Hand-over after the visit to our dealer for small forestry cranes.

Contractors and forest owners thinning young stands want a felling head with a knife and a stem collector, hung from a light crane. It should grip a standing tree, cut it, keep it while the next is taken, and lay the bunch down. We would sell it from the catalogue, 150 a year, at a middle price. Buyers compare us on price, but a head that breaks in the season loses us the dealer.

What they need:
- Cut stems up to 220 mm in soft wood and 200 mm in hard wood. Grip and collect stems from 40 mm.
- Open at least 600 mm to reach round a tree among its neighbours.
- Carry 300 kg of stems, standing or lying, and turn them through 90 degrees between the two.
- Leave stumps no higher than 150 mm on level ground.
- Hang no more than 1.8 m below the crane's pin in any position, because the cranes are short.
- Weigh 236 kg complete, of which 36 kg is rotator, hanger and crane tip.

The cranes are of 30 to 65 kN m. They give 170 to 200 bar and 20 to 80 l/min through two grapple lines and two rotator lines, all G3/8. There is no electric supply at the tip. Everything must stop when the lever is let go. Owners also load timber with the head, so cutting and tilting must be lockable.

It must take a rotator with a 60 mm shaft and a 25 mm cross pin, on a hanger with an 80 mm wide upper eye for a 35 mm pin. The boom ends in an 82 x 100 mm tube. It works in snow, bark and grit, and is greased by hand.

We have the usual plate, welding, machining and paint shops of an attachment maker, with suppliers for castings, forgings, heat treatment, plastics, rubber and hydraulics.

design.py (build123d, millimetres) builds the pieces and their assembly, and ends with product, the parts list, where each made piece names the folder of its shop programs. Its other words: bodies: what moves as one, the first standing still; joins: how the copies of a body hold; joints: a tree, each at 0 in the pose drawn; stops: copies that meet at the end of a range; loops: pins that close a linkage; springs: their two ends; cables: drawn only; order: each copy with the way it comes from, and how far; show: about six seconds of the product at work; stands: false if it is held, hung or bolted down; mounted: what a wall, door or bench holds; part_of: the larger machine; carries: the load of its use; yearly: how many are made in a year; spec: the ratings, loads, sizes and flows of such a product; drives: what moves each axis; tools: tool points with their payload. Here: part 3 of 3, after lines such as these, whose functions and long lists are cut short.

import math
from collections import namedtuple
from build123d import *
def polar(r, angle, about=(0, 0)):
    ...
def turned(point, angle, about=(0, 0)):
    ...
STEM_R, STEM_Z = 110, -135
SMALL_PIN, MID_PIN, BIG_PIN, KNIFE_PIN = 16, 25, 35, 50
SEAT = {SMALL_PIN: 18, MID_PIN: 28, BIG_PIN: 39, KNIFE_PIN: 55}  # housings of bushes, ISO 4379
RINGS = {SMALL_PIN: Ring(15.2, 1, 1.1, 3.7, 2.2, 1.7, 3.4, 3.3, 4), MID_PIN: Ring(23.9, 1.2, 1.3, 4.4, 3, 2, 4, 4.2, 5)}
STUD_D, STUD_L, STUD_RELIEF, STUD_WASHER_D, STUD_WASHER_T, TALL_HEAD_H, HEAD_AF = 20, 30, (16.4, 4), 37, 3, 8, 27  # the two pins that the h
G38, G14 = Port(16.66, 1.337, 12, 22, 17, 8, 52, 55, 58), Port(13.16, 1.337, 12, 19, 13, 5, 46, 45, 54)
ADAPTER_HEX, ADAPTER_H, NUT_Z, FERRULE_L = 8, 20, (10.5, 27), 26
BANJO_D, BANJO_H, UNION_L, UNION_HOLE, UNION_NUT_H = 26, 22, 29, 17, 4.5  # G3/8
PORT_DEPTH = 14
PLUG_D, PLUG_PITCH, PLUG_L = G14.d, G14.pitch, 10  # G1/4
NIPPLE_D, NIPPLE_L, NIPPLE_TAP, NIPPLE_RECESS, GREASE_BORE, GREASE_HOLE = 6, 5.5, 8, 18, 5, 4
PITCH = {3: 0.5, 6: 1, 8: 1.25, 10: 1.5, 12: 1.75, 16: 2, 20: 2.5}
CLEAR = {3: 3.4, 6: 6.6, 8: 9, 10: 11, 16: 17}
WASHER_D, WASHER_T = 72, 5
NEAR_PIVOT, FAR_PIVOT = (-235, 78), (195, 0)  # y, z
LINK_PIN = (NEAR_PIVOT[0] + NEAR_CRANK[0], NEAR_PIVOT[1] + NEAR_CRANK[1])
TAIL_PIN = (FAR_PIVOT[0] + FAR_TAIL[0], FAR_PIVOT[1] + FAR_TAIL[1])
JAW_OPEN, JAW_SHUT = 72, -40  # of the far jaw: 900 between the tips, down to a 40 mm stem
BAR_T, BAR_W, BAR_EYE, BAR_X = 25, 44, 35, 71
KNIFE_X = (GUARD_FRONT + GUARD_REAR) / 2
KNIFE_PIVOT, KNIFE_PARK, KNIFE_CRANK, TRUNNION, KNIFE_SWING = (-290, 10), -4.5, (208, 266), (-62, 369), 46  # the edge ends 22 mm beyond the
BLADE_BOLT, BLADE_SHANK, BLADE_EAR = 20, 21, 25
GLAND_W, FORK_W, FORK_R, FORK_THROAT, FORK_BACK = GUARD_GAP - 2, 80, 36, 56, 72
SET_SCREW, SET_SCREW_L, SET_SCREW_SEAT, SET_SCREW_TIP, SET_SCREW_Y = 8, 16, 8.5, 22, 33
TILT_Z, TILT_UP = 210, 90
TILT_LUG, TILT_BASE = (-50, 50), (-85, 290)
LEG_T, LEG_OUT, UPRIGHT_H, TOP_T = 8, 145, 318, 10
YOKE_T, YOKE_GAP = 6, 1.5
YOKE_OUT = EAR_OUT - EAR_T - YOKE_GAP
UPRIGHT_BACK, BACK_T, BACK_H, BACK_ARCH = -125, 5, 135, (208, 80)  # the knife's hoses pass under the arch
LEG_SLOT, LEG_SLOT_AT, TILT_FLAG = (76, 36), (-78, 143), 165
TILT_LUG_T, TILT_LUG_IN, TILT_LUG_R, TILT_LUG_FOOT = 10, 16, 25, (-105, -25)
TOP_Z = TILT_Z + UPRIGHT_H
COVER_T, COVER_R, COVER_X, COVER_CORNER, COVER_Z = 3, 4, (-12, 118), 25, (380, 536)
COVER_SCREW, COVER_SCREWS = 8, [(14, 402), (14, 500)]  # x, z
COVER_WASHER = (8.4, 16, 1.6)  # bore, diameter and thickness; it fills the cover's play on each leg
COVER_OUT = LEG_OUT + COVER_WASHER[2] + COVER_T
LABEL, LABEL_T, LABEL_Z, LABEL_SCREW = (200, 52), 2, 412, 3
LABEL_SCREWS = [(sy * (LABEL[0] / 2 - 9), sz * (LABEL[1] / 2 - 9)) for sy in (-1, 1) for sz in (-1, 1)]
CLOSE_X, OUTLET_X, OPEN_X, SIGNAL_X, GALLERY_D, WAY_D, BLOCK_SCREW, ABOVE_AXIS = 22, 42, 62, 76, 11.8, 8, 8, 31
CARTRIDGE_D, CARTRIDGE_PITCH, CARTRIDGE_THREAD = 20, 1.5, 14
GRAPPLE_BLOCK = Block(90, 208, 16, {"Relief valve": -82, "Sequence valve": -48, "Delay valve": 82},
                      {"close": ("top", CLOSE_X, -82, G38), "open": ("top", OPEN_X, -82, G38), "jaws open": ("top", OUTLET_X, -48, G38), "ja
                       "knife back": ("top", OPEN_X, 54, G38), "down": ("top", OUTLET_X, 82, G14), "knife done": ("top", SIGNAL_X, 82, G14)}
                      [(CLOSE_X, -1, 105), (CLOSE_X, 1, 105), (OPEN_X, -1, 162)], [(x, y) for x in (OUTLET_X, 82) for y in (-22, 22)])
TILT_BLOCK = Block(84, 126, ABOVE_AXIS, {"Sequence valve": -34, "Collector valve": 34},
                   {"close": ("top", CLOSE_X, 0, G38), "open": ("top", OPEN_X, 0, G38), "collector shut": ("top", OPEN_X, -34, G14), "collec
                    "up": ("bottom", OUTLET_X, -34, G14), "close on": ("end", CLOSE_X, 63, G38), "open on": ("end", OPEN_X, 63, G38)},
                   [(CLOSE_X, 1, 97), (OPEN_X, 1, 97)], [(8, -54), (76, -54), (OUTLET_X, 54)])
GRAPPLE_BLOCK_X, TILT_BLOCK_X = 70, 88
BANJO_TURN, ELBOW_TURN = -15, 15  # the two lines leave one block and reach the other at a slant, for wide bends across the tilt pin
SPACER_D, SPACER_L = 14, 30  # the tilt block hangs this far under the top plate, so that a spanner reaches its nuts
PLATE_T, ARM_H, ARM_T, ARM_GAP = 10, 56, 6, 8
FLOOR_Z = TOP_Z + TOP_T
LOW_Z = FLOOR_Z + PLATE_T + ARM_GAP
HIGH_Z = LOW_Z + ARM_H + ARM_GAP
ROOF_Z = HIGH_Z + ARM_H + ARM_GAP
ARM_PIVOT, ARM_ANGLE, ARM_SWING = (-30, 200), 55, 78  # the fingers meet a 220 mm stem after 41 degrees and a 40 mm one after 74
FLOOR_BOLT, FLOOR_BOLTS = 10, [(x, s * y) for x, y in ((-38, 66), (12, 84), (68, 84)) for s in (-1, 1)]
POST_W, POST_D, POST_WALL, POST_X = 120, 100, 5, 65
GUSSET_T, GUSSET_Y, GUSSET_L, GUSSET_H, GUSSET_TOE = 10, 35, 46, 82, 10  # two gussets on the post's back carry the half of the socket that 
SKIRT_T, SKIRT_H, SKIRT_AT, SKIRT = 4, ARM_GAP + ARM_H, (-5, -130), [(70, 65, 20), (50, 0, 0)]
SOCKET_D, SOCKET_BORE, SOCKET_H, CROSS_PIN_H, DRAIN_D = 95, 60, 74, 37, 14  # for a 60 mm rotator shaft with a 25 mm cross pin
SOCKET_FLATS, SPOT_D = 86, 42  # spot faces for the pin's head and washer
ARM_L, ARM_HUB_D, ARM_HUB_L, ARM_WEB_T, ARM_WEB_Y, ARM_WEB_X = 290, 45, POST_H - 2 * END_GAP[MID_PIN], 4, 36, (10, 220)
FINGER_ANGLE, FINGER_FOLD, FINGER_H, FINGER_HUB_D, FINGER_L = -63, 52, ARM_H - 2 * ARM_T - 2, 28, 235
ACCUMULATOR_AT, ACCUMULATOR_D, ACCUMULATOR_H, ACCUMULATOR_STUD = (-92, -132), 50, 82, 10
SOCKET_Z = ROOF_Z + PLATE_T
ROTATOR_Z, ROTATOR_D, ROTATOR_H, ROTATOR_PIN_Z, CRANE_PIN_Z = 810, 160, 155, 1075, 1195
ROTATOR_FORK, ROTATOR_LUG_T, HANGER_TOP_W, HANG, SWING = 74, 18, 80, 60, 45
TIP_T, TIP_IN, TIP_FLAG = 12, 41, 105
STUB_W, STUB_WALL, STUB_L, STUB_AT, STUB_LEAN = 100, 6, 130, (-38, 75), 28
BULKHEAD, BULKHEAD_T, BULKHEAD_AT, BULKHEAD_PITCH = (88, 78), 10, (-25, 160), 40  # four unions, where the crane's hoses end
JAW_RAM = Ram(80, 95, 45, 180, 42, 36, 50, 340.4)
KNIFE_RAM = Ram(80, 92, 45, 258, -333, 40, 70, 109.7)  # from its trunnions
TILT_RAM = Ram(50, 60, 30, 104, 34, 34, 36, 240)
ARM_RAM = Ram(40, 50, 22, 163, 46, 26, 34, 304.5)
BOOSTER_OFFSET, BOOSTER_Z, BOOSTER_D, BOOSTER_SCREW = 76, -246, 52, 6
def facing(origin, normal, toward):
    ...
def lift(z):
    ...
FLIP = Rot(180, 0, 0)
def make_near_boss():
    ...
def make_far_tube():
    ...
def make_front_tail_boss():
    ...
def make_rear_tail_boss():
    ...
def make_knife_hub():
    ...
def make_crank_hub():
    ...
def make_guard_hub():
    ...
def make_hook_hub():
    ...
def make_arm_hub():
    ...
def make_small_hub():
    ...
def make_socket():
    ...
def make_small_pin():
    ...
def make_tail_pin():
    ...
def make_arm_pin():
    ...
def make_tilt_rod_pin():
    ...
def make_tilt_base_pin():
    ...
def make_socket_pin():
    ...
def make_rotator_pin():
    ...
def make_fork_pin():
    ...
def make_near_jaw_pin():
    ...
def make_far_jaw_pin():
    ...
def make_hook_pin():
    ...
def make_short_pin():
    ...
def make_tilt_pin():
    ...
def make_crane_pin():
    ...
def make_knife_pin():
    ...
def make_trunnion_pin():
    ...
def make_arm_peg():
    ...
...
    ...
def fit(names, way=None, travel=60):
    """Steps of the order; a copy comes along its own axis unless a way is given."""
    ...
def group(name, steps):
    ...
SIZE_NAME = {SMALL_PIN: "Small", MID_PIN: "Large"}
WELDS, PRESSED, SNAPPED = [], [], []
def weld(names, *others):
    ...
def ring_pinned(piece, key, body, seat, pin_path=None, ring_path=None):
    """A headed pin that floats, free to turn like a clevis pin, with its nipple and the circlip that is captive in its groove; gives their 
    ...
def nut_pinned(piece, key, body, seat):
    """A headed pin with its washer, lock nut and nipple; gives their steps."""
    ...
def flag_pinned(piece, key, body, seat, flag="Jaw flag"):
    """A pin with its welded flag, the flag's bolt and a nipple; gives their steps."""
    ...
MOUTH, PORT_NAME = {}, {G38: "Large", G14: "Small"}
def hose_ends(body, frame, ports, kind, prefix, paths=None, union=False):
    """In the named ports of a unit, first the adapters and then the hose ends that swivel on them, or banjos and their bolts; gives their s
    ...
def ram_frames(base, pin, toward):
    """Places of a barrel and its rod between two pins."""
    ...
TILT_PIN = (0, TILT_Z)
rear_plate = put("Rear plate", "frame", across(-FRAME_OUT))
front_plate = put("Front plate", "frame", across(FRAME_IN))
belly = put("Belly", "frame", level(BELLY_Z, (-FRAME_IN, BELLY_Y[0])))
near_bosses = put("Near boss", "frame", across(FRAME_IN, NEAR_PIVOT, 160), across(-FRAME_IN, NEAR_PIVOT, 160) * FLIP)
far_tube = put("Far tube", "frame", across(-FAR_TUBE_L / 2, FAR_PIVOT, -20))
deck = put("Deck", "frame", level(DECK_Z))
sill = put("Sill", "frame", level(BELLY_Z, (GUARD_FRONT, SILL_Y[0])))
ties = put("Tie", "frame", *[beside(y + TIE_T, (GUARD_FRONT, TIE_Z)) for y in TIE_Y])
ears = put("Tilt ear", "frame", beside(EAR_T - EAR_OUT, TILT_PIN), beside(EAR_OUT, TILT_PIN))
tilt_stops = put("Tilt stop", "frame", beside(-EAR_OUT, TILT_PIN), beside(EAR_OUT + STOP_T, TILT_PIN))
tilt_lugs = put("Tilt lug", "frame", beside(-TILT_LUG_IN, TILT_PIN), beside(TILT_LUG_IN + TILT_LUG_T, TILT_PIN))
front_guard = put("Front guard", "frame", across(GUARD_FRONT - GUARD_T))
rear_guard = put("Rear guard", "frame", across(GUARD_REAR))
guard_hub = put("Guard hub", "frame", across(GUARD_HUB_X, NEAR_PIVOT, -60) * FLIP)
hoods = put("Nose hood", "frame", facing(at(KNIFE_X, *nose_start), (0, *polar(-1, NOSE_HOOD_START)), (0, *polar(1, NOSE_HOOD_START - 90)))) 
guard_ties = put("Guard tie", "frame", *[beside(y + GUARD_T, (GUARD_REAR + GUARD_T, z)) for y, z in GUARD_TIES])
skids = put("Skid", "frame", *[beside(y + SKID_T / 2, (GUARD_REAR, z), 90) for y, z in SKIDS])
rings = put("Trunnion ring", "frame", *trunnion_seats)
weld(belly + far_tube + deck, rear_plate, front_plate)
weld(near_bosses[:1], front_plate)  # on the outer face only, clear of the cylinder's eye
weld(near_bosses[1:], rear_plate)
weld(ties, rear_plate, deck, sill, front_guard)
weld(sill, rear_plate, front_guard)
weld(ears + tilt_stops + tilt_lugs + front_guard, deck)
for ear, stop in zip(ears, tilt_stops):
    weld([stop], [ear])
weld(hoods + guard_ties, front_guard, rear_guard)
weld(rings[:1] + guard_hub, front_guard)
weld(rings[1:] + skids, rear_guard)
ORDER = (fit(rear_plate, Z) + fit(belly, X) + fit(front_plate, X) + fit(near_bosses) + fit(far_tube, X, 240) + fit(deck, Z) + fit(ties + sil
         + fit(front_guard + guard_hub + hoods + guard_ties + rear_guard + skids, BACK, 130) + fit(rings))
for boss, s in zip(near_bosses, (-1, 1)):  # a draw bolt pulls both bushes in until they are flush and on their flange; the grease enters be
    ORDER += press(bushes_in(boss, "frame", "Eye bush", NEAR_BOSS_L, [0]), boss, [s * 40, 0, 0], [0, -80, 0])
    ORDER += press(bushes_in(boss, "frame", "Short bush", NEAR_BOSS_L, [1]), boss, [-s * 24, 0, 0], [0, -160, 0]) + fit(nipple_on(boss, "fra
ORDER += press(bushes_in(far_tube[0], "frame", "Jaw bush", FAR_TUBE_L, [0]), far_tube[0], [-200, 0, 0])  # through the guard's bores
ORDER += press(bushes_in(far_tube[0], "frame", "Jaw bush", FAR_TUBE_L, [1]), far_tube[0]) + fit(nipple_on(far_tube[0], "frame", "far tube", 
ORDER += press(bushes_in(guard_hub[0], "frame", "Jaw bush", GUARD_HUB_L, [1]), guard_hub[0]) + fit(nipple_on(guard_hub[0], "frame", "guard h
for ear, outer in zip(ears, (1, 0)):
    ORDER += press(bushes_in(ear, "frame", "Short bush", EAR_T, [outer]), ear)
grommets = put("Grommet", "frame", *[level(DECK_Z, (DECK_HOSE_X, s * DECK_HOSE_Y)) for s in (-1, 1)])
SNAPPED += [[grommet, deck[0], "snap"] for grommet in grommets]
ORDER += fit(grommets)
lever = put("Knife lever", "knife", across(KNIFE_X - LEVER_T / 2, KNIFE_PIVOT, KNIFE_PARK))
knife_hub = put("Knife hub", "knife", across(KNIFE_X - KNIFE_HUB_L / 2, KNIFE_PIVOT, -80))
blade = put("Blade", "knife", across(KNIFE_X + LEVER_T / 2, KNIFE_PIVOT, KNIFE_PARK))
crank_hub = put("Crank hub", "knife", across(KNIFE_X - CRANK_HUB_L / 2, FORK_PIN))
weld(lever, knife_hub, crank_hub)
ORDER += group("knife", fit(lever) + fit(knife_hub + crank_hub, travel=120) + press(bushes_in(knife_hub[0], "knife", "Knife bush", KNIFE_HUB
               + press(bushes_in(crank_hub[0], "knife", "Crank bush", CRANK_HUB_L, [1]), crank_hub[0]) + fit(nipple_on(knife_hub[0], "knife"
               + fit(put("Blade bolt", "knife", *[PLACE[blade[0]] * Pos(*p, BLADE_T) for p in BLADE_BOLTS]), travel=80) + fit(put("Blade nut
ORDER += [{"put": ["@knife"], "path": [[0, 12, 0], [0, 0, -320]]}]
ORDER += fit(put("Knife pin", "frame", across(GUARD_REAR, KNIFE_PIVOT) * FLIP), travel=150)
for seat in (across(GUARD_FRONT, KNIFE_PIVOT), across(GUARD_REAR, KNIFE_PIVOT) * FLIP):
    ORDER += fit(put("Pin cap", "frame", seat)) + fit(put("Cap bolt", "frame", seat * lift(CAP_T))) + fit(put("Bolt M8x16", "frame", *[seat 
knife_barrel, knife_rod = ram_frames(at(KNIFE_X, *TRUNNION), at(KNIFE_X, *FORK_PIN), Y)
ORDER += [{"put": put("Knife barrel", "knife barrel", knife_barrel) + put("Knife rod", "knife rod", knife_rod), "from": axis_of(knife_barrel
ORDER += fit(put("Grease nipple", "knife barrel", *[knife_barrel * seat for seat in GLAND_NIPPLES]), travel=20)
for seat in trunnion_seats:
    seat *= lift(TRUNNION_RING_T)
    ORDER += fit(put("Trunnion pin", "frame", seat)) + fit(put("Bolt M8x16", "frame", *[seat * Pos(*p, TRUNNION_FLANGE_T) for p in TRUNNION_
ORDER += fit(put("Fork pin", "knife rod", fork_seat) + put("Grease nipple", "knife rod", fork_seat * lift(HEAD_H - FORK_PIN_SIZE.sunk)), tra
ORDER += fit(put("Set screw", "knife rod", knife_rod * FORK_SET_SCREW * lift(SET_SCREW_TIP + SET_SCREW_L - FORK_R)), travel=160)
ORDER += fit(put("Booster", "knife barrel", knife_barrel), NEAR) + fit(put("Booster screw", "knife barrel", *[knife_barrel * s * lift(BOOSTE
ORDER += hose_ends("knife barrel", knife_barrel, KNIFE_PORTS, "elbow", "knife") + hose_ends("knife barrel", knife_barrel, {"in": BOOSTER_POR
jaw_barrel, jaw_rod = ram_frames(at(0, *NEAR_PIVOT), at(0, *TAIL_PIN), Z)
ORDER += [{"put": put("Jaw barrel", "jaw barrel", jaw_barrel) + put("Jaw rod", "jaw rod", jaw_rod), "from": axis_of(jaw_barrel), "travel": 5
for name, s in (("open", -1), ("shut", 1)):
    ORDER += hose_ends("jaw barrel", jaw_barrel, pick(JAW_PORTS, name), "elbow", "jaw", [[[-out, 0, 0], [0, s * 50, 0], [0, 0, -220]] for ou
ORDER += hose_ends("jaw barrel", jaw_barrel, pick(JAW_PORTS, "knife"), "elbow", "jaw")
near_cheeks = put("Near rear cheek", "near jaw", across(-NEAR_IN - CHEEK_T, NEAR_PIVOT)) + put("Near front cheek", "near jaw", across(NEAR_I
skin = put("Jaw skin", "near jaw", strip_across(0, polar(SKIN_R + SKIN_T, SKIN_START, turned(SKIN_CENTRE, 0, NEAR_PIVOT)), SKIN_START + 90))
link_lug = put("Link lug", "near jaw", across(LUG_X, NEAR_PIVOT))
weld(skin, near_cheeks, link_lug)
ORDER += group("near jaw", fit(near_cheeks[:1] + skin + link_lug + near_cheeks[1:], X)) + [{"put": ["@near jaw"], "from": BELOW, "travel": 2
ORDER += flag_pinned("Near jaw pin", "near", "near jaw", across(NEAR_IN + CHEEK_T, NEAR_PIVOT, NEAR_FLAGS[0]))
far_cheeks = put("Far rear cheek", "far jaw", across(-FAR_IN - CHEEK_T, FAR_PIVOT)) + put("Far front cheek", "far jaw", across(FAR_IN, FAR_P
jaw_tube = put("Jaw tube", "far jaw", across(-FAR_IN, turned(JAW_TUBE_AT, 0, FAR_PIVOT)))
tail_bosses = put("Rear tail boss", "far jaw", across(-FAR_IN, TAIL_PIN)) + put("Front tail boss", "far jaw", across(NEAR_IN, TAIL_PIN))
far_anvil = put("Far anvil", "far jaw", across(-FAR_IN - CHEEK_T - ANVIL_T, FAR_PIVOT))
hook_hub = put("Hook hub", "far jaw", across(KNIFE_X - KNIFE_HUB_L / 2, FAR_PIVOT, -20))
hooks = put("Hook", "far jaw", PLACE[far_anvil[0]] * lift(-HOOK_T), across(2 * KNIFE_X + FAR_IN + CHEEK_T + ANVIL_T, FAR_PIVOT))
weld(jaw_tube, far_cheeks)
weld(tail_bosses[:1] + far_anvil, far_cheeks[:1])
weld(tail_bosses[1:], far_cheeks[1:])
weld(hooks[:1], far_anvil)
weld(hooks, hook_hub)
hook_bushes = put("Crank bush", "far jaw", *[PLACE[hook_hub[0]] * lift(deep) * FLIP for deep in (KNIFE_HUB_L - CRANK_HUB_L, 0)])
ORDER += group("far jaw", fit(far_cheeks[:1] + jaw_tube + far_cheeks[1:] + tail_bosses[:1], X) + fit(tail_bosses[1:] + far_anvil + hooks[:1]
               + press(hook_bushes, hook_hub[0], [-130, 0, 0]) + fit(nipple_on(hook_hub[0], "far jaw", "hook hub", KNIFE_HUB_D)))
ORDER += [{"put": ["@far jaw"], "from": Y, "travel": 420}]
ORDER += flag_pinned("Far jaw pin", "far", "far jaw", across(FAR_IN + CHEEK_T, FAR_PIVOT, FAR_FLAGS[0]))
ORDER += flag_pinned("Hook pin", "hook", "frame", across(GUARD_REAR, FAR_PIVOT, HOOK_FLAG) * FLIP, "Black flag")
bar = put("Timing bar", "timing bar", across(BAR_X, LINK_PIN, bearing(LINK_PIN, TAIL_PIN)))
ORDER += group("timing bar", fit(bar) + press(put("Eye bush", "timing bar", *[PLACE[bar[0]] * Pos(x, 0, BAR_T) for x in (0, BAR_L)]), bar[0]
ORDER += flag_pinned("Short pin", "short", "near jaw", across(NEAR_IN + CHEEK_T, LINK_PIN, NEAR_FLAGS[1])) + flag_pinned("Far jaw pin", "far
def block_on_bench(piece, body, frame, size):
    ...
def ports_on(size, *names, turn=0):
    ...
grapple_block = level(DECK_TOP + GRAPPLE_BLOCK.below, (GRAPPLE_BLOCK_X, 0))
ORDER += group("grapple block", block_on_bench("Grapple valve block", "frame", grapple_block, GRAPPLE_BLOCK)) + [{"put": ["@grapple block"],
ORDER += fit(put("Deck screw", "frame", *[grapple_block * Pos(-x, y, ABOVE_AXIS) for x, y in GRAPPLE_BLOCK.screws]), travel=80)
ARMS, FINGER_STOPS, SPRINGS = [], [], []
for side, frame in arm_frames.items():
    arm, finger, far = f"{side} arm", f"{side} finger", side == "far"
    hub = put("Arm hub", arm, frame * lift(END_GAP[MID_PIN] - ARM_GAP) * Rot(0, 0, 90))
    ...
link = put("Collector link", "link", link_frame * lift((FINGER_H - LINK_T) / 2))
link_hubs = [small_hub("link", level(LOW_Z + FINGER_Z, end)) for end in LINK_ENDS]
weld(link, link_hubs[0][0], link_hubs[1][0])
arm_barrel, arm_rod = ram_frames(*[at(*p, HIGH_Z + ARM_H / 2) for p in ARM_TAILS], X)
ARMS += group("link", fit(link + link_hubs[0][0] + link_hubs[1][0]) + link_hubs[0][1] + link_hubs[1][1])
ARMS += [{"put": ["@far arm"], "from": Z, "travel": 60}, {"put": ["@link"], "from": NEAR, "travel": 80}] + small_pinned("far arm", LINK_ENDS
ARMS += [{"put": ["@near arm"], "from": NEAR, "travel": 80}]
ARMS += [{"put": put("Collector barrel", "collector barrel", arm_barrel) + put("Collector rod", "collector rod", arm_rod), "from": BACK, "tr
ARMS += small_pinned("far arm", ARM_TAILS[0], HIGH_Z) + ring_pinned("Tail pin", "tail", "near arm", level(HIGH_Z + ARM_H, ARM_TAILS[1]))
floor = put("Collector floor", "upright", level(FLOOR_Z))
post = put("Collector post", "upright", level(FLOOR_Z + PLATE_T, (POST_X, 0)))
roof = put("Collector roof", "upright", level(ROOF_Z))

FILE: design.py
gussets = put("Gusset", "upright", *[beside(s * GUSSET_Y + GUSSET_T / 2, (POST_X - POST_W / 2, ROOF_Z)) for s in (-1, 1)])
socket = put("Socket", "upright", level(SOCKET_Z))
skirts = put("Skirt", "upright", facing(at(*SKIRT_AT, FLOOR_Z + PLATE_T + SKIRT_H / 2), Y, X), facing(at(SKIRT_AT[0], -SKIRT_AT[1], ROOF_Z - SKIRT_H / 2), NEAR, X))
weld(post + skirts[:1], floor)
weld(post + skirts[1:] + socket, roof)
weld(gussets, post, roof)
COLLECTOR = fit(floor + post + roof + socket, Z) + fit(gussets, BACK, 100) + fit(skirts, X, 260) + group("arms", ARMS) + [{"put": ["@arms"], "from": BACK, "travel": 700}]
for pivot in ARM_PIVOTS:
    COLLECTOR += ring_pinned("Arm pin", "arm", "upright", level(SOCKET_Z, pivot))
accumulator = level(SOCKET_Z, ACCUMULATOR_AT)
COLLECTOR += fit(put("Accumulator", "upright", accumulator)) + hose_ends("collector barrel", arm_barrel, ARM_RAM_PORTS, "elbow", "collector")
COLLECTOR += hose_ends("upright", accumulator, {"port": ACCUMULATOR_PORT}, "elbow", "accumulator")

# ---- Upright and tilt
top = put("Upright top", "upright", level(TOP_Z))
back = put("Upright back", "upright", across(UPRIGHT_BACK, (0, TOP_Z - BACK_H)))
yokes = put("Yoke cheek", "upright", beside(YOKE_T - YOKE_OUT, TILT_PIN), beside(YOKE_OUT, TILT_PIN))
legs = put("Leg", "upright", beside(LEG_T - LEG_OUT, TILT_PIN), beside(LEG_OUT, TILT_PIN))
weld(back + yokes + legs, top)
weld(yokes + legs, back)
UPPER = fit(top + back + yokes + legs, BELOW) + group("collector", COLLECTOR) + [{"put": ["@collector"], "from": Z, "travel": 60}]
UPPER += fit(put("Floor bolt", "upright", *[level(TOP_Z, p) * FLIP for p in FLOOR_BOLTS]))
tilt_block = level(TOP_Z - SPACER_L - ABOVE_AXIS, (TILT_BLOCK_X, 0))
block_screws = [tilt_block * Pos(-x, y) for x, y in TILT_BLOCK.screws]
UPPER += group("tilt block", block_on_bench("Tilt valve block", "upright", tilt_block, TILT_BLOCK) + fit(put("Spacer", "upright", *[p * lift(ABOVE_AXIS) for p in block_screws]))
               + hose_ends("upright", tilt_block, ports_on(TILT_BLOCK, "close", "open", "collector shut", "collector open", "up"), "hose end", "upper")
               + hose_ends("upright", tilt_block, ports_on(TILT_BLOCK, "close on", "open on", turn=BANJO_TURN), "banjo", "upper"))
UPPER += [{"put": ["@tilt block"], "from": BELOW, "travel": 400}]
UPPER += fit(put("Block screw", "upright", *[p * lift(-TILT_BLOCK.below) * FLIP for p in block_screws]), travel=120)
TILT_BASE_PIN, TILT_ROD_PIN = turned(TILT_BASE, 0, TILT_PIN), turned(TILT_LUG, 0, TILT_PIN)
tilt_barrel, tilt_rod = ram_frames(*[at(x, 0, z) for x, z in (TILT_BASE_PIN, TILT_ROD_PIN)], X)
UPPER += group("tilt cylinder", [{"put": put("Tilt barrel", "tilt barrel", tilt_barrel) + put("Tilt rod", "tilt rod", tilt_rod)}] + hose_ends("tilt barrel", tilt_barrel, TILT_RAM_PORTS, "elbow", "tilt"))
UPPER += [{"put": ["@tilt cylinder"], "from": axis_of(tilt_barrel), "travel": 360}]
UPPER += fit(put("Pin washer", "upright", beside(-LEG_OUT, TILT_BASE_PIN))) + ring_pinned("Tilt base pin", "base", "upright", beside(-LEG_OUT - WASHER_T, TILT_BASE_PIN))
SNAPPED += [[UPPER[-1]["put"][0], "Tilt base pin-1", "snap"]]  # the circlip in its groove
ORDER += group("upper", UPPER) + [{"put": ["@upper"], "from": Z, "travel": 520}]
ORDER += flag_pinned("Tilt pin", "tilt", "upright", beside(-LEG_OUT, TILT_PIN, TILT_FLAG), "Black flag") + flag_pinned("Tilt pin", "tilt", "upright", beside(LEG_OUT, TILT_PIN, TILT_FLAG) * FLIP, "Black flag")
ORDER += ring_pinned("Tilt rod pin", "lug", "frame", beside(-TILT_LUG_IN - TILT_LUG_T, TILT_ROD_PIN), [[0, -60, 0], [220, 0, 0]], [[0, 26, 0], [220, 0, 0]])
for kind, names, turn in (("hose end", ("knife done", "knife back", "down", "jaws shut", "jaws open"), 0), ("banjo", ("close",), 0), ("elbow", ("open",), ELBOW_TURN)):
    ORDER += hose_ends("frame", grapple_block, ports_on(GRAPPLE_BLOCK, *names, turn=turn), kind, "deck", [[[0, 0, 80], [240, 0, 0]]])
ORDER += fit(put("Cover", "upright", facing(at(COVER_X[0], -COVER_OUT, COVER_MID), Y, X)), X, 160)
ORDER += fit(put("Cover washer", "upright", *[p for s in COVER_SCREWS for p in (beside(-LEG_OUT, s), beside(LEG_OUT, s) * FLIP)]), BACK, 40)
ORDER += fit(put("Bolt M8x12", "upright", *[p for s in COVER_SCREWS for p in (beside(-COVER_OUT, s), beside(COVER_OUT, s) * FLIP)]))
label = across(COVER_X[1], (0, LABEL_Z))
ORDER += fit(put("Label plate", "upright", label)) + fit(put("Label screw", "upright", *[label * Pos(*p, LABEL_T) for p in LABEL_SCREWS]))

# ---- Rotator, hanger and the crane's tip
rotator = level(ROTATOR_Z)
ORDER += [{"put": put("Rotator housing", "rotator", rotator) + put("Rotator shaft", "upright", rotator), "from": Z, "travel": 120}]
ORDER += nut_pinned("Socket pin", "socket", "upright", beside(-SOCKET_FLATS / 2, (0, SOCKET_Z + CROSS_PIN_H)))
ORDER += hose_ends("upright", rotator, dict(zip(("close", "open"), SHAFT_PORTS)), "elbow", "shaft") + hose_ends("rotator", rotator, dict(enumerate(ROTATOR_PORTS)), "elbow", "rotator")
ORDER += [{"put": put("Hanger", "hanger", level(CRANE_PIN_Z)) + put("Hanger brake", "rotator", beside(0, (0, ROTATOR_PIN_Z))), "from": Z, "travel": 140}]
lug_face = beside(-ROTATOR_FORK / 2 - ROTATOR_LUG_T, (0, ROTATOR_PIN_Z))
ORDER += fit(put("Pin washer", "rotator", lug_face)) + nut_pinned("Rotator pin", "rotator", "rotator", lug_face * lift(WASHER_T))
CRANE_PIN = (0, CRANE_PIN_Z)
tip_cheeks = put("Tip cheek", "crane", across(-TIP_IN - TIP_T, CRANE_PIN), across(TIP_IN, CRANE_PIN))
stub = put("Boom stub", "crane", facing(at(0, *turned(STUB_AT, 0, CRANE_PIN)), (0, *polar(1, 90 + STUB_LEAN)), X))
bulkhead_frame = level(CRANE_PIN_Z + BULKHEAD_AT[1], (TIP_IN + TIP_T, BULKHEAD_AT[0]))
bulkhead = put("Bulkhead", "crane", bulkhead_frame)
weld(stub, tip_cheeks)
weld(bulkhead, tip_cheeks[1:])
ORDER += group("crane", fit(tip_cheeks[:1] + stub + tip_cheeks[1:] + bulkhead, X) + hose_ends("crane", bulkhead_frame, {k: (Pos(*p) * FLIP, G38) for k, p in enumerate(BULKHEAD_PORTS)}, "hose end", "crane", union=True)
               + fit(put("Union nut", "crane", *[bulkhead_frame * Pos(*p, BULKHEAD_T) for p in BULKHEAD_PORTS])))
ORDER += [{"put": ["@crane"], "from": Z, "travel": 120}] + flag_pinned("Crane pin", "crane", "crane", across(TIP_IN + TIP_T, CRANE_PIN, TIP_FLAG), "Crane flag")


def placed(piece, shape):
    return [place * shape for place in COPIES[piece]]


if __name__ == "__main__":
    assembly = Compound(children=[
        *placed("Rear plate", make_rear_plate()),  # Rear plate
        *placed("Front plate", make_front_plate()),  # Front plate
        *placed("Belly", make_belly()),  # Belly
        *placed("Near boss", make_near_boss()),  # Near boss
        *placed("Far tube", make_far_tube()),  # Far tube
        *placed("Deck", make_deck()),  # Deck
        *placed("Sill", make_sill()),  # Sill
        *placed("Tie", make_tie()),  # Tie
        *placed("Tilt ear", make_tilt_ear()),  # Tilt ear
        *placed("Tilt stop", make_tilt_stop()),  # Tilt stop
        *placed("Tilt lug", make_tilt_lug()),  # Tilt lug
        *placed("Front guard", make_front_guard()),  # Front guard
        *placed("Rear guard", make_rear_guard()),  # Rear guard
        *placed("Guard hub", make_guard_hub()),  # Guard hub
        *placed("Nose hood", make_nose_hood()),  # Nose hood
        *placed("Far hood", make_far_hood()),  # Far hood
        *placed("Guard tie", make_guard_tie()),  # Guard tie
        *placed("Skid", make_skid()),  # Skid
        *placed("Trunnion ring", make_trunnion_ring()),  # Trunnion ring

        *placed("Jaw bush", bush(*BUSHES["Jaw bush"])),  # Jaw bush
        *placed("Grease nipple", make_grease_nipple()),  # Grease nipple
        *placed("Eye bush", bush(*BUSHES["Eye bush"])),  # Eye bush
        *placed("Short bush", bush(*BUSHES["Short bush"])),  # Short bush
        *placed("Grommet", make_grommet()),  # Grommet
        *placed("Knife lever", make_knife_lever()),  # Knife lever
        *placed("Knife hub", make_knife_hub()),  # Knife hub
        *placed("Blade", make_blade()),  # Blade
        *placed("Crank hub", make_crank_hub()),  # Crank hub
        *placed("Knife bush", bush(*BUSHES["Knife bush"])),  # Knife bush
        *placed("Crank bush", bush(*BUSHES["Crank bush"])),  # Crank bush
        *placed("Blade bolt", make_blade_bolt()),  # Blade bolt
        *placed("Blade nut", make_blade_nut()),  # Blade nut
        *placed("Knife pin", make_knife_pin()),  # Knife pin
        *placed("Pin cap", make_pin_cap()),  # Pin cap
        *placed("Cap bolt", hex_bolt(*BOLTS["Cap bolt"])),  # Cap bolt
        *placed("Bolt M8x16", hex_bolt(*BOLTS["Bolt M8x16"])),  # Bolt M8x16
        *placed("Knife barrel", make_knife_barrel()),  # Knife barrel
        *placed("Knife rod", make_knife_rod()),  # Knife rod
        *placed("Trunnion pin", make_trunnion_pin()),  # Trunnion pin
        *placed("Fork pin", make_fork_pin()),  # Fork pin
        *placed("Set screw", make_set_screw()),  # Set screw
        *placed("Booster", make_booster()),  # Booster
        *placed("Booster screw", socket_screw(*SCREWS["Booster screw"][1:])),  # Booster screw
        *placed("Large adapter", make_large_adapter()),  # Large adapter
        *placed("Small adapter", make_small_adapter()),  # Small adapter
        *placed("Large elbow", make_large_elbow()),  # Large elbow
        *placed("Large hose end", make_large_hose_end()),  # Large hose end
        *placed("Jaw barrel", make_jaw_barrel()),  # Jaw barrel
        *placed("Jaw rod", make_jaw_rod()),  # Jaw rod
        *placed("Near rear cheek", make_near_rear_cheek()),  # Near rear cheek
        *placed("Near front cheek", make_near_front_cheek()),  # Near front cheek
        *placed("Jaw skin", make_jaw_skin()),  # Jaw skin
        *placed("Link lug", make_link_lug()),  # Link lug
        *placed("Near jaw pin", make_near_jaw_pin()),  # Near jaw pin
        *placed("Jaw flag", make_flag()),  # Jaw flag
        *placed("Far rear cheek", make_far_rear_cheek()),  # Far rear cheek
        *placed("Far front cheek", make_far_front_cheek()),  # Far front cheek
        *placed("Jaw tube", make_jaw_tube()),  # Jaw tube
        *placed("Rear tail boss", make_rear_tail_boss()),  # Rear tail boss
        *placed("Front tail boss", make_front_tail_boss()),  # Front tail boss
        *placed("Far anvil", make_far_anvil()),  # Far anvil
        *placed("Hook", make_hook()),  # Hook
        *placed("Hook hub", make_hook_hub()),  # Hook hub
        *placed("Far jaw pin", make_far_jaw_pin()),  # Far jaw pin
        *placed("Hook pin", make_hook_pin()),  # Hook pin
        *placed("Black flag", make_flag()),  # Black flag
        *placed("Timing bar", make_timing_bar()),  # Timing bar
        *placed("Short pin", make_short_pin()),  # Short pin
        *placed("Grapple valve block", make_grapple_valve_block()),  # Grapple valve block
        *placed("Screw plug", make_screw_plug()),  # Screw plug
        *placed("Relief valve", make_relief_valve()),  # Relief valve
        *placed("Sequence valve", make_sequence_valve()),  # Sequence valve
        *placed("Deck screw", socket_screw(*SCREWS["Deck screw"][1:])),  # Deck screw
        *placed("Arm hub", make_arm_hub()),  # Arm hub
        *placed("Arm plate", make_arm_plate()),  # Arm plate
        *placed("Crank plate", make_crank_plate()),  # Crank plate
        *placed("Arm web", make_arm_web()),  # Arm web
        *placed("Arm peg", make_arm_peg()),  # Arm peg
        *placed("Arm bush", bush(*BUSHES["Arm bush"])),  # Arm bush
        *placed("Finger plate", make_finger_plate()),  # Finger plate
        *placed("Small hub", make_small_hub()),  # Small hub
        *placed("Small bush", bush(*BUSHES["Small bush"])),  # Small bush
        *placed("Finger peg", make_finger_peg()),  # Finger peg
        *placed("Small pin", make_small_pin()),  # Small pin
        *placed("Tail pin", make_tail_pin()),  # Tail pin
        *placed("Small circlip", circlip(SMALL_PIN)),  # Small circlip
        *placed("Finger spring", make_finger_spring()),  # Finger spring
        *placed("Collector link", make_collector_link()),  # Collector link
        *placed("Collector barrel", make_collector_barrel()),  # Collector barrel
        *placed("Collector rod", make_collector_rod()),  # Collector rod
        *placed("Collector floor", make_collector_floor()),  # Collector floor
        *placed("Collector post", make_collector_post()),  # Collector post
        *placed("Collector roof", make_collector_roof()),  # Collector roof
        *placed("Gusset", make_gusset()),  # Gusset
        *placed("Socket", make_socket()),  # Socket
        *placed("Skirt", make_skirt()),  # Skirt
        *placed("Arm pin", make_arm_pin()),  # Arm pin
        *placed("Large circlip", circlip(MID_PIN)),  # Large circlip
        *placed("Accumulator", make_accumulator()),  # Accumulator
        *placed("Small elbow", make_small_elbow()),  # Small elbow
        *placed("Small hose end", make_small_hose_end()),  # Small hose end
        *placed("Upright top", make_upright_top()),  # Upright top
        *placed("Upright back", make_upright_back()),  # Upright back
        *placed("Yoke cheek", make_yoke_cheek()),  # Yoke cheek
        *placed("Leg", make_leg()),  # Leg
        *placed("Floor bolt", hex_bolt(*BOLTS["Floor bolt"])),  # Floor bolt
        *placed("Tilt valve block", make_tilt_valve_block()),  # Tilt valve block
        *placed("Delay valve", make_delay_valve()),  # Delay valve
        *placed("Collector valve", make_collector_valve()),  # Collector valve
        *placed("Spacer", washer(CLEAR[BLOCK_SCREW], SPACER_D, SPACER_L)),  # Spacer
        *placed("Large banjo", make_large_banjo()),  # Large banjo
        *placed("Banjo bolt", make_banjo_bolt()),  # Banjo bolt
        *placed("Block screw", socket_screw(*SCREWS["Block screw"][1:])),  # Block screw
        *placed("Tilt barrel", make_tilt_barrel()),  # Tilt barrel
        *placed("Tilt rod", make_tilt_rod()),  # Tilt rod
        *placed("Pin washer", washer(MID_PIN + 0.3, WASHER_D, WASHER_T)),  # Pin washer
        *placed("Tilt base pin", make_tilt_base_pin()),  # Tilt base pin
        *placed("Tilt pin", make_tilt_pin()),  # Tilt pin
        *placed("Tilt rod pin", make_tilt_rod_pin()),  # Tilt rod pin
        *placed("Cover", make_cover()),  # Cover
        *placed("Cover washer", washer(*COVER_WASHER)),  # Cover washer
        *placed("Bolt M8x12", hex_bolt(*BOLTS["Bolt M8x12"])),  # Bolt M8x12
        *placed("Label plate", make_label_plate()),  # Label plate
        *placed("Label screw", socket_screw(*SCREWS["Label screw"][1:])),  # Label screw
        *placed("Rotator housing", make_rotator_housing()),  # Rotator housing
        *placed("Rotator shaft", make_rotator_shaft()),  # Rotator shaft
        *placed("Socket pin", make_socket_pin()),  # Socket pin
        *placed("Stud washer", washer(STUD_D + 1, STUD_WASHER_D, STUD_WASHER_T)),  # Stud washer
        *placed("Lock nut", make_lock_nut()),  # Lock nut
        *placed("Hanger", make_hanger()),  # Hanger
        *placed("Hanger brake", make_hanger_brake()),  # Hanger brake
        *placed("Rotator pin", make_rotator_pin()),  # Rotator pin
        *placed("Tip cheek", make_tip_cheek()),  # Tip cheek
        *placed("Boom stub", make_boom_stub()),  # Boom stub
        *placed("Bulkhead", make_bulkhead()),  # Bulkhead
        *placed("Bulkhead union", make_bulkhead_union()),  # Bulkhead union
        *placed("Union nut", make_union_nut()),  # Union nut
        *placed("Crane pin", make_crane_pin()),  # Crane pin
        *placed("Crane flag", make_flag()),  # Crane flag
    ])


# ======== The product
def hose(start, end, link, *way, d=None):
    """A hose between two hose ends. It lies free; its way beside the link named is given as (point, direction)."""
    (a, out, port), (b, home, _) = MOUTH[start], MOUTH[end]
    through = [[a, list(out.position), axis_of(out)], *[[link, at(*point), list(heading)] for point, heading in way], [b, list(home.position), axis_of(home * FLIP)]]
    return {"d": d or port.hose, "finish": "black rubber", "through": through}


def tapped(seat, d, pitch, depth, male=False):
    return {"male": male, "d": d, "pitch": pitch, "from": list(seat.position), "to": list((seat * lift(-depth)).position)}


def port_threads(ports):
    return [tapped(seat, port.d, port.pitch, PORT_DEPTH) for seat, port in ports]


def oil_way(block, size, start, end):
    """A passage of a valve block that is always open, from one port to another."""
    a, b = [list((block * block_ports(size)[port][0] * lift(-PORT_DEPTH)).position) for port in (start, end)]
    return {"of": "oil", "bar": 200, "in": a, "out": b, "bore": 6}


def made(piece, material, finish):
    return {"folder": "flag" if piece.endswith(" flag") else piece.lower().replace(" ", "_"), "material": material, "finish": finish}


def unit(name, finish, grams, threads=(), **more):
    return {"bought": name, "material": "steel", "finish": finish, "grams": grams, **({"threads": list(threads)} if threads else {}), **more}


def hinge(name, on, moves, point, axis, **more):
    return {"name": name, "type": "hinge", "on": on, "moves": moves, "at": list(point), "axis": axis, **more}


def ram_joints(name, on, barrel, rod, axis, ram):
    out = (rod.position - barrel.position).length - ram.closed
    return [hinge(f"{name} barrel", on, f"{name} barrel", barrel.position, axis),
            {"name": f"{name} ram", "type": "slide", "on": f"{name} barrel", "moves": f"{name} rod", "at": list(rod.position), "axis": axis_of(rod), "range": [round(-out, 1), round(ram.stroke - out, 1)]}]


WEAR, S355, S235, PIN_STEEL = "wear steel 450 HB", "structural steel S355", "mild steel S235", "alloy steel 42CrMo4"
BLACK, RED, GREY, BLOCK_ALLOY = "#141416 paint", "#e5280f paint", "#cfd3c8 paint", "aluminium 6061-T6"
MADE = [(WEAR, RED, ["Near front cheek", "Near rear cheek", "Far front cheek", "Far rear cheek", "Jaw skin", "Link lug", "Far anvil"]),
        (S355, RED, ["Front tail boss", "Rear tail boss", "Jaw tube", "Timing bar", "Yoke cheek", "Jaw flag"]),
        (WEAR, BLACK, ["Front plate", "Rear plate", "Deck", "Front guard", "Rear guard", "Guard tie", "Skid", "Tie", "Belly", "Sill", "Far hood", "Knife lever", "Hook"]),
        (S355, BLACK, ["Near boss", "Far tube", "Tilt ear", "Tilt stop", "Tilt lug", "Nose hood", "Trunnion ring", "Pin cap", "Knife hub", "Crank hub", "Guard hub", "Hook hub", "Leg", "Upright top", "Upright back",
                       "Tip cheek", "Boom stub", "Bulkhead", "Black flag"]),
        (S235, "#2c2d31 paint", ["Cover"]),
        (S355, "#5b5c63 paint", ["Crane flag"]),
        (S355, GREY, ["Collector floor", "Collector roof", "Collector post", "Gusset", "Skirt", "Socket", "Arm hub", "Arm plate", "Crank plate", "Arm web", "Arm peg", "Finger peg", "Small hub", "Collector link"]),
        (WEAR, GREY, ["Finger plate"]),
        (WEAR, "steel", ["Blade"]),
        (BLOCK_ALLOY, "black anodised", ["Grapple valve block", "Tilt valve block"]),
        (PIN_STEEL, "steel", ["Small pin", "Tail pin", "Arm pin", "Tilt pin", "Tilt rod pin", "Tilt base pin", "Socket pin", "Rotator pin", "Fork pin", "Near jaw pin", "Far jaw pin", "Hook pin", "Short pin", "Crane pin",
                              "Knife pin", "Trunnion pin"]),
        ("aluminium 5052-H32", "aluminium", ["Label plate"]),
        ("spring steel", "blackened steel", ["Finger spring"])]
JAW_CYLINDER = "hydraulic cylinder 80/45 x 180, 400 bar, lined cross tubes for 35 mm pins, with lock valve, relief at 380 bar, sequence valve and shut-off cock"
KNIFE_CYLINDER = "hydraulic cylinder 80/45 x 258, 320 bar, gland with bronze-bushed 50 mm trunnion sockets, fork, with fast-stroke valve in the rod side's port and end-of-stroke valve"
TILT_CYLINDER = "hydraulic cylinder 50/30 x 104, 250 bar, for 25 mm pins, dry-lined base tube, with counterbalance valve, throttles and shut-off cock"
ARM_CYLINDER = "hydraulic cylinder 40/22 x 163, 250 bar, dry-lined eyes for 16 mm pins, with pilot check valve, relief at 230 bar, bleed screw and throttles"
ROTATOR = "hydraulic vane motor rotator 30 kN, 900 N m at 250 bar, endless, 60 mm shaft with two oil passages"
HANGER = "rotator hanger link 80/73 for 35 and 25 mm pins, with a friction brake of 150 N m on its lower eye"
HERE = Pos()
VALVE_THREAD = [tapped(lift(-2.5), CARTRIDGE_D, CARTRIDGE_PITCH, 9.5, True)]
THREAD_NAME = {G38: "G3/8", G14: "G1/4"}


def adapter_threads(port, stud):
    return [tapped(HERE, port.d, port.pitch, stud, True), tapped(lift(ADAPTER_H), port.d, port.pitch, ADAPTER_H - ADAPTER_HEX, True)]


def nut_thread(port):
    return [tapped(lift(ADAPTER_H), port.d, port.pitch, ADAPTER_H - NUT_Z[0])]


# Screws of M6 and up are class 10.9, and all go in with medium thread locker; the blade's bolts and their lock nuts are classes 12.9 and 12
BOUGHT = {
    "Jaw barrel": unit(JAW_CYLINDER, BLACK, 9200, port_threads(JAW_PORTS.values())),
    "Jaw rod": unit(JAW_CYLINDER, "chrome", 6000),
    "Knife barrel": unit(KNIFE_CYLINDER, BLACK, 9800, port_threads(KNIFE_PORTS.values()) + [tapped(s, BOOSTER_SCREW, PITCH[BOOSTER_SCREW], 13) for s in BOOSTER_SCREWS]
                         + [tapped(s, NIPPLE_D, PITCH[NIPPLE_D], NIPPLE_TAP) for s in GLAND_NIPPLES]),
    "Knife rod": unit(KNIFE_CYLINDER, "chrome", 7300, [tapped(FORK_SET_SCREW, SET_SCREW, PITCH[SET_SCREW], FORK_R - KNIFE_PIN / 2)]),
    "Tilt barrel": unit(TILT_CYLINDER, RED, 4800, port_threads(TILT_RAM_PORTS.values())),
    "Tilt rod": unit(TILT_CYLINDER, "chrome", 1650),
    "Collector barrel": unit(ARM_CYLINDER, GREY, 2400, port_threads(ARM_RAM_PORTS.values())),
    "Collector rod": unit(ARM_CYLINDER, "chrome", 1080),
    "Rotator housing": unit(ROTATOR, BLACK, 12500, port_threads(ROTATOR_PORTS)),
    "Rotator shaft": unit(ROTATOR, "steel", 6500, port_threads(SHAFT_PORTS)),
    "Hanger": unit(HANGER, BLACK, 4000),
    "Hanger brake": unit(HANGER, BLACK, 1400),
    "Booster": unit("hydraulic pressure booster 1:1.5, 200 to 300 bar, with sequence and pilot check valves", "zinc steel", 2300, port_threads([BOOSTER_PORT])),
    "Accumulator": unit("hydraulic piston accumulator 0.05 l, 250 bar, charged to 100 bar", RED, 850, port_threads([ACCUMULATOR_PORT]) + [tapped(HERE, ACCUMULATOR_STUD, PITCH[ACCUMULATOR_STUD], PLATE_T, True)]),
    "Sequence valve": unit("sequence valve cartridge M20x1.5 with reverse check, 30 to 210 bar, 60 l/min", "zinc steel", 160, VALVE_THREAD),
    "Collector valve": unit("sequence valve cartridge M20x1.5 with reverse check, 30 to 210 bar, 20 l/min", "zinc steel", 150, VALVE_THREAD),
    "Relief valve": unit("cross-port relief valve cartridge M20x1.5, 200 bar, 80 l/min", "zinc steel", 150, VALVE_THREAD),
    "Delay valve": unit("pilot-operated valve cartridge M20x1.5 with reverse check and a delay of 0 to 3 s, 210 bar, 20 l/min", "zinc steel", 150, VALVE_THREAD),
    "Blade bolt": unit("hexagon fit bolt DIN 610 M20 x 55, shank 21 k6, class 12.9", "blackened steel", 215, [tapped(lift(BLADE_THREAD_L - BLADE_BOLT_L), BLADE_BOLT, PITCH[BLADE_BOLT], BLADE_THREAD_L, True)]),
    "Blade nut": unit("all-metal hexagon lock nut M20, ISO 7042, class 12", "zinc steel", 65, [tapped(lift(BLADE_NUT_H), BLADE_BOLT, PITCH[BLADE_BOLT], BLADE_NUT_H)]),
    "Grommet": unit("NBR rubber grommet for a 38 mm hole, 38 x 30, 8 mm panel", "black rubber", 10, material="rubber"),
    **{f"{PORT_NAME[port]} {kind}": unit(f"crimped hose end with swivel nut {THREAD_NAME[port]}, 60 degree cone, {shape}, 330 bar", "zinc steel", grams, nut_thread(port))
       for port, weights in ((G38, (95, 115)), (G14, (70, 80))) for kind, shape, grams in zip(("hose end", "elbow"), ("straight", "90 degrees"), weights)},
    **{f"{PORT_NAME[port]} adapter": unit(f"male stud adapter {THREAD_NAME[port]} with face seal and 60 degree seat, 400 bar", "zinc steel", grams, adapter_threads(port, port.stud)) for port, grams in ((G38, 50), (G14, 38))},
    "Bulkhead union": unit("bulkhead union G3/8 with two 60 degree seats, 400 bar", "zinc steel", 75, adapter_threads(G38, UNION_L)),
    "Union nut": unit("bulkhead lock nut G3/8", "zinc steel", 8, [tapped(lift(UNION_NUT_H), G38.d, G38.pitch, UNION_NUT_H)]),
    "Large banjo": unit("crimped banjo hose end G3/8 with two bonded seals, 330 bar", "zinc steel", 110),
    "Banjo bolt": unit("banjo bolt G3/8, 330 bar", "zinc steel", 60, [tapped(lift(-BANJO_H), G38.d, G38.pitch, G38.stud, True)]),
    "Spacer": unit(f"steel spacer sleeve {SPACER_D} x {SPACER_L} for M{BLOCK_SCREW}", "zinc steel", 21),
    "Screw plug": unit("taper screw plug DIN 906 R1/4, coated with thread sealant, 315 bar", "zinc steel", 9, [tapped(HERE, PLUG_D, PLUG_PITCH, PLUG_L, True)]),
    "Grease nipple": unit("grease nipple M6, DIN 71412 A, straight", "zinc steel", 3.1, [tapped(HERE, NIPPLE_D, PITCH[NIPPLE_D], NIPPLE_L, True)], material="zinc steel"),
    # Solid CuAl10Fe5Ni5 bears 100 MPa in a slow, greased swing; the hardest worked, in the timing bar and the knife's crank, have 69 and 60
    **{piece: unit(f"solid {'flanged ' * flanged}bronze bush ISO 4379 {d} x {SEAT[d]} x {length}, CuAl10Fe5Ni5, {'with grease hole' if d > SMALL_PIN else 'with graphite plugs'}", "bronze",
                   round(0.006 * (SEAT[d] ** 2 - d**2) * length), material="bronze") for piece, (d, length, flanged) in BUSHES.items()},
    **{f"{name} circlip": unit(f"shaft circlip DIN 471 {d} x {RINGS[d].t}, groove {RINGS[d].groove} x {RINGS[d].slot}", "blackened spring steel", grams, material="spring steel", flexible=True) for (d, name), grams in zip(SIZE_NAME.items(), (0.8, 1.8))},
    "Pin washer": unit("large washer ISO7093 M24, 72 x 5, zinc steel", "zinc steel", 140),
    **{piece: {"bought": f"ISO4017 M{d}x{length}"} for piece, (d, length) in BOLTS.items()},
    **{piece: {"bought": f"{standard} M{size[0]}x{size[1]}"} for piece, (standard, *size) in SCREWS.items()},
    "Set screw": {"bought": f"ISO4026 M{SET_SCREW}x{SET_SCREW_L}"},
    "Stud washer": {"bought": f"ISO7089 M{STUD_D}"},
    "Cover washer": {"bought": f"ISO7089 M{COVER_SCREW}"},
    "Lock nut": {"bought": f"ISO7040 M{STUD_D}"},
}

# Supply: the crane's two grapple lines, "close" and "open", 170 to 200 bar and 20 to 80 l/min, and its two rotator lines. There is nothing electric;
# letting go of the crane's lever stops the head, and the crane's emergency stop cuts the oil.
# The grapple lines pass through the rotator's shaft to the tilt block
# close: the jaws grip. At 90 bar the collector valve opens the arms, and the jaws hold the whole bunch. At 140 bar the jaw cylinder's valve feeds the knife, and the booster cuts in at 150.
#        Only the knife's piston, in the last 3 mm of its stroke, lets oil into "knife done". If the lever is held for 2 s more, this opens the delay valve and the head tilts down; a stalled knife tilts nothing.
# open:  the collector shuts round the bunch and the knife withdraws; at 100 bar the grapple block's sequence valve opens the jaws, and at 150 bar the tilt block's feeds "up".
#        The next stem enters through the sprung fingers. With the head down the stems lie below the collector, and fall when the jaws open. For loading, two cocks lock out the knife and the tilt.
# The cylinders' own valves hold jaws, tilt and collector meanwhile. The accumulator keeps the collector pressed on its stems, behind a relief valve of its own. Oil returns through the cartridges'
# reverse checks, and the grapple block's relief valve guards both lines. The hoses are compact ones for 210 bar, which bend to R55 (DN10) and R32 (DN6);
# the accumulator's, which lies behind the 230 bar relief valve, is a two-braid EN 857 2SC DN6 for 400 bar, which bends to R45.
# They wear a spiral guard where they pass the edge of a plate or slide on another hose; it is drawn on one only
HOSES = [
    hose("crane 0", "rotator 0", "rotator", ((98, -5, 1203), (0.25, 0.6, -0.75)), ((137, 89, 1085), (0.25, 0.55, -0.8)), ((155, 114, 981), (0.05, -0.25, -0.95)), ((144, 23, 887), (-0.1, -0.95, -0.3)), ((123, -107, 884), (-0.55, -0.8, 0.3))),
    hose("crane 2", "rotator 1", "rotator", ((127, -10, 1199), (0.1, 0.6, -0.8)), ((158, 95, 1087), (0.2, 0.5, -0.85)), ((174, 113, 980), (0.05, -0.25, -0.95)), ((166, 19, 889), (-0.15, -0.95, -0.25)), ((131, -106, 865), (-0.65, -0.75, 0.2))),
    hose("crane 1", "rotator 3", "rotator", ((93, 21, 1217), (0.25, 0.5, -0.85)), ((148, 131, 1043), (0.25, 0.3, -0.95)), ((162, 116, 935), (0, -0.55, -0.85)), ((144, -14, 861), (-0.2, -0.95, -0.15)), ((119, -86, 836), (-0.6, -0.75, -0.25))),
    hose("crane 3", "rotator 2", "rotator", ((142, 63, 1169), (0.15, 0.55, -0.8)), ((156, 109, 1100), (0.15, 0.55, -0.85)), ((181, 116, 941), (0.05, -0.5, -0.85)), ((159, -31, 857), (-0.15, -0.95, -0.3)), ((96, -124, 809), (-0.85, -0.4, -0.3)), ((-10, -138, 797), (-1, 0, 0)), ((-72, -138, 860), (0, 0, 1))),
    hose("shaft close", "upper close", "upright", ((78, -19, 649), (-0.2, 0.35, -0.9))),
    hose("shaft open", "upper open", "upright", ((59, 19, 638), (-0.55, -0.3, -0.75))),
    hose("collector open", "upper collector open", "upright", ((45, 119, 759), (0.9, -0.3, 0.25)), ((106, 71, 758), (0.5, -0.8, -0.35)), ((116, 17, 712), (-0.2, -0.5, -0.85)), ((72, 11, 626), (-0.55, 0.4, -0.75))),
    hose("collector shut", "upper collector shut", "upright", ((-58, -79, 755), (0.6, -0.75, 0.3)), ((-2, -106, 768), (1, 0, 0.05)), ((59, -80, 750), (0.55, 0.65, -0.55)), ((71, -39, 701), (-0.15, 0.45, -0.85)), ((43, -28, 622), (-0.35, -0.1, -0.9))),
    hose("collector accumulator", "accumulator port", "upright", ((-165, 100, 740), (-1, 0, 0.05)), ((-232, 68, 747), (-0.6, -0.8, 0.1)), ((-242, -6, 756), (0.35, -0.9, 0.1)), ((-183, -57, 761), (0.95, -0.3, 0))),
    hose("upper up", "tilt up", "upright", ((38, -43, 348), (-0.45, -0.45, -0.75)), ((4, -70, 333), (-0.8, -0.55, 0.2)), ((-25, -86, 352), (-0.6, -0.25, 0.75))),
    hose("upper close on", "deck close", "upright", ((158, 52, 323), (0.7, -0.5, -0.55)), ((184, -38, 249), (-0.4, -0.75, -0.55))),
    hose("upper open on", "deck open", "upright", ((103, 36, 327), (0.5, -0.65, -0.6)), ((113, -23, 282), (-0.3, -0.8, -0.55))),
    hose("deck down", "tilt down", "upright", ((2, 93, 302), (-0.85, 0.3, 0.35)), ((-57, 96, 327), (-0.95, 0, 0.4)), ((-89, 97, 375), (-0.05, -0.25, 0.95))),  # between the knife's signal hose and the red cheek
    hose("deck jaws open", "jaw open", "frame", ((12, -51, 315), (-0.6, -0.1, 0.8)), ((-44, -60, 345), (-1, -0.15, 0.05)), ((-101, -67, 323), (-0.7, -0.05, -0.7)), ((-122, -68, 288), (-0.3, 0, -0.95)), ((-125, -66, 243), (0.15, 0.1, -1)), ((-106, -54, 170), (0.2, 0.2, -0.95))),
    hose("deck jaws shut", "jaw shut", "frame", ((14, 44, 335), (-0.8, 0.05, 0.6)), ((-63, 50, 346), (-0.95, 0.1, -0.35)), ((-113, 55, 295), (-0.35, 0.05, -0.95)), ((-113, 54, 196), (0.25, -0.05, -0.95))),
    hose("deck knife back", "knife back", "frame", ((-2, 64, 337), (-0.5, 0.15, 0.85)), ((-58, 66, 373), (-1, -0.1, 0.1))),
    hose("deck knife done", "knife done", "frame", ((-33, 83, 349), (-0.65, 0, 0.75)), ((-114, 82, 376), (-1, 0, -0.2))),
    hose("jaw knife", "booster in", "frame", ((-154, -265, 192), (-0.55, 0.65, 0.55)), d=22),  # in a spiral guard
]

product = {
    "name": "Felling head with knife and stem collector",
    "yearly": 150,
    "pieces": {**{piece: made(piece, material, finish) for material, finish, names in MADE for piece in names}, **BOUGHT},

    "bodies": BODIES,
    "joins": WELDS + PRESSED + SNAPPED,
    "joints": [
        hinge("hanger", "crane", "hanger", at(0, *CRANE_PIN), X, range=[-HANG, HANG], holds_by="load"),
        hinge("swing", "hanger", "rotator", at(0, 0, ROTATOR_PIN_Z), Y, range=[-SWING, SWING], holds_by=["Hanger-1", "Hanger brake-1"]),
        hinge("rotator", "rotator", "upright", at(0, 0, ROTATOR_Z), Z),
        hinge("tilt", "upright", "frame", at(0, 0, TILT_Z), NEAR, range=[0, TILT_UP]),
        *ram_joints("tilt", "upright", tilt_barrel, tilt_rod, Y, TILT_RAM),
        hinge("jaws", "frame", "far jaw", at(0, *FAR_PIVOT), X, range=[JAW_SHUT, JAW_OPEN]),
        hinge("near jaw", "frame", "near jaw", at(0, *NEAR_PIVOT), X),
        hinge("timing bar", "far jaw", "timing bar", at(BAR_X + BAR_T / 2, *TAIL_PIN), X),
        *ram_joints("jaw", "frame", jaw_barrel, jaw_rod, X, JAW_RAM),
        hinge("knife", "frame", "knife", at(KNIFE_X, *KNIFE_PIVOT), BACK, range=[0, KNIFE_SWING]),
        *ram_joints("knife", "frame", knife_barrel, knife_rod, X, KNIFE_RAM),
        hinge("collector", "upright", "far arm", at(*ARM_PIVOTS[0], HIGH_Z), BELOW, range=[0, ARM_SWING]),
        hinge("near arm", "upright", "near arm", at(*ARM_PIVOTS[1], HIGH_Z), Z),
        hinge("link", "far arm", "link", at(*LINK_ENDS[1], LOW_Z + ARM_H / 2), Z),
        *ram_joints("collector", "far arm", arm_barrel, arm_rod, Z, ARM_RAM),
        hinge("far finger", "far arm", "far finger", at(*on_arm((ARM_L, 0), True), LOW_Z + ARM_H / 2), BELOW, range=[0, FINGER_FOLD]),
        hinge("near finger", "near arm", "near finger", at(*on_arm((ARM_L, 0), False), HIGH_Z + ARM_H / 2), Z, range=[0, FINGER_FOLD]),
    ],
    "loops": [
        {"between": ["tilt rod", "frame"], "at": list(tilt_rod.position), "axis": Y},
        {"between": ["timing bar", "near jaw"], "at": at(BAR_X + BAR_T / 2, *LINK_PIN), "axis": X},
        {"between": ["jaw rod", "far jaw"], "at": list(jaw_rod.position), "axis": X},
        {"between": ["knife rod", "knife"], "at": list(knife_rod.position), "axis": X},
        {"between": ["link", "near arm"], "at": at(*LINK_ENDS[0], LOW_Z + ARM_H / 2), "axis": Z},
        {"between": ["collector rod", "near arm"], "at": list(arm_rod.position), "axis": Z},
    ],
    "stops": FINGER_STOPS + [{"joint": "tilt", "at": end, "between": [legs[0], tilt_stops[0]]} for end in (0, TILT_UP)],
    "springs": SPRINGS,
    # the collector's figures are for both arms together; speeds at 40 l/min: the knife's with its fast stroke, tilt and collector as throttled. Shut valves hold each drive and are listed as brakes
    "drives": [
        {"joint": "rotator", "by": ["Rotator housing-1", "Rotator shaft-1"], "rated": 720, "peak": 900, "speed": 120, "brake": True},
        {"joint": "tilt", "by": ["Tilt barrel-1", "Tilt rod-1"], "rated": 1650, "peak": 2700, "speed": 60, "brake": True},
        {"joint": "jaws", "by": ["Jaw barrel-1", "Jaw rod-1"], "rated": 5600, "peak": 10800, "speed": 90, "brake": True},
        {"joint": "knife", "by": ["Knife barrel-1", "Knife rod-1"], "rated": 22900, "peak": 50900, "speed": 42, "brake": True},
        {"joint": "collector", "by": ["Collector barrel-1", "Collector rod-1"], "rated": 2200, "peak": 3250, "speed": 90, "brake": True},
    ],
    "tools": [{"on": "Belly-1", "at": at(0, 0, STEM_Z), "payload_kg": 300}],
    "carries": [{"on": ["Jaw skin-1", "Far anvil-1"], "newtons": 3000}],
    "cables": HOSES,
    "order": ORDER,
    "show": [
        {"move": {"collector": ARM_SWING, "jaws": JAW_OPEN, "knife": 0, "tilt": 0, "rotator": 0, "hanger": 0, "swing": 0}, "seconds": 0.9},
        {"move": {"tilt": TILT_UP, "rotator": -40, "hanger": 2, "swing": -3}, "seconds": 1.5},
        {"move": {"jaws": 0}, "seconds": 0.8},
        {"move": {"collector": 0}, "seconds": 0.9},
        {"move": {"knife": KNIFE_SWING}, "seconds": 1.1},
        {"move": {"tilt": 0, "rotator": 0, "hanger": 0, "swing": 0}, "seconds": 1.5},
    ],
    "stands": False,
    "mounted": ["Boom stub-1"],
    "part_of": "forestry crane",
    "spec": {"grams": 236000,
             "flows": [*[oil_way(tilt_block, TILT_BLOCK, *ends) for ends in (("close", "close on"), ("open", "open on"), ("open", "collector shut"))],
                       *[oil_way(grapple_block, GRAPPLE_BLOCK, *ends) for ends in (("close", "jaws shut"), ("open", "knife back"))]]},
}
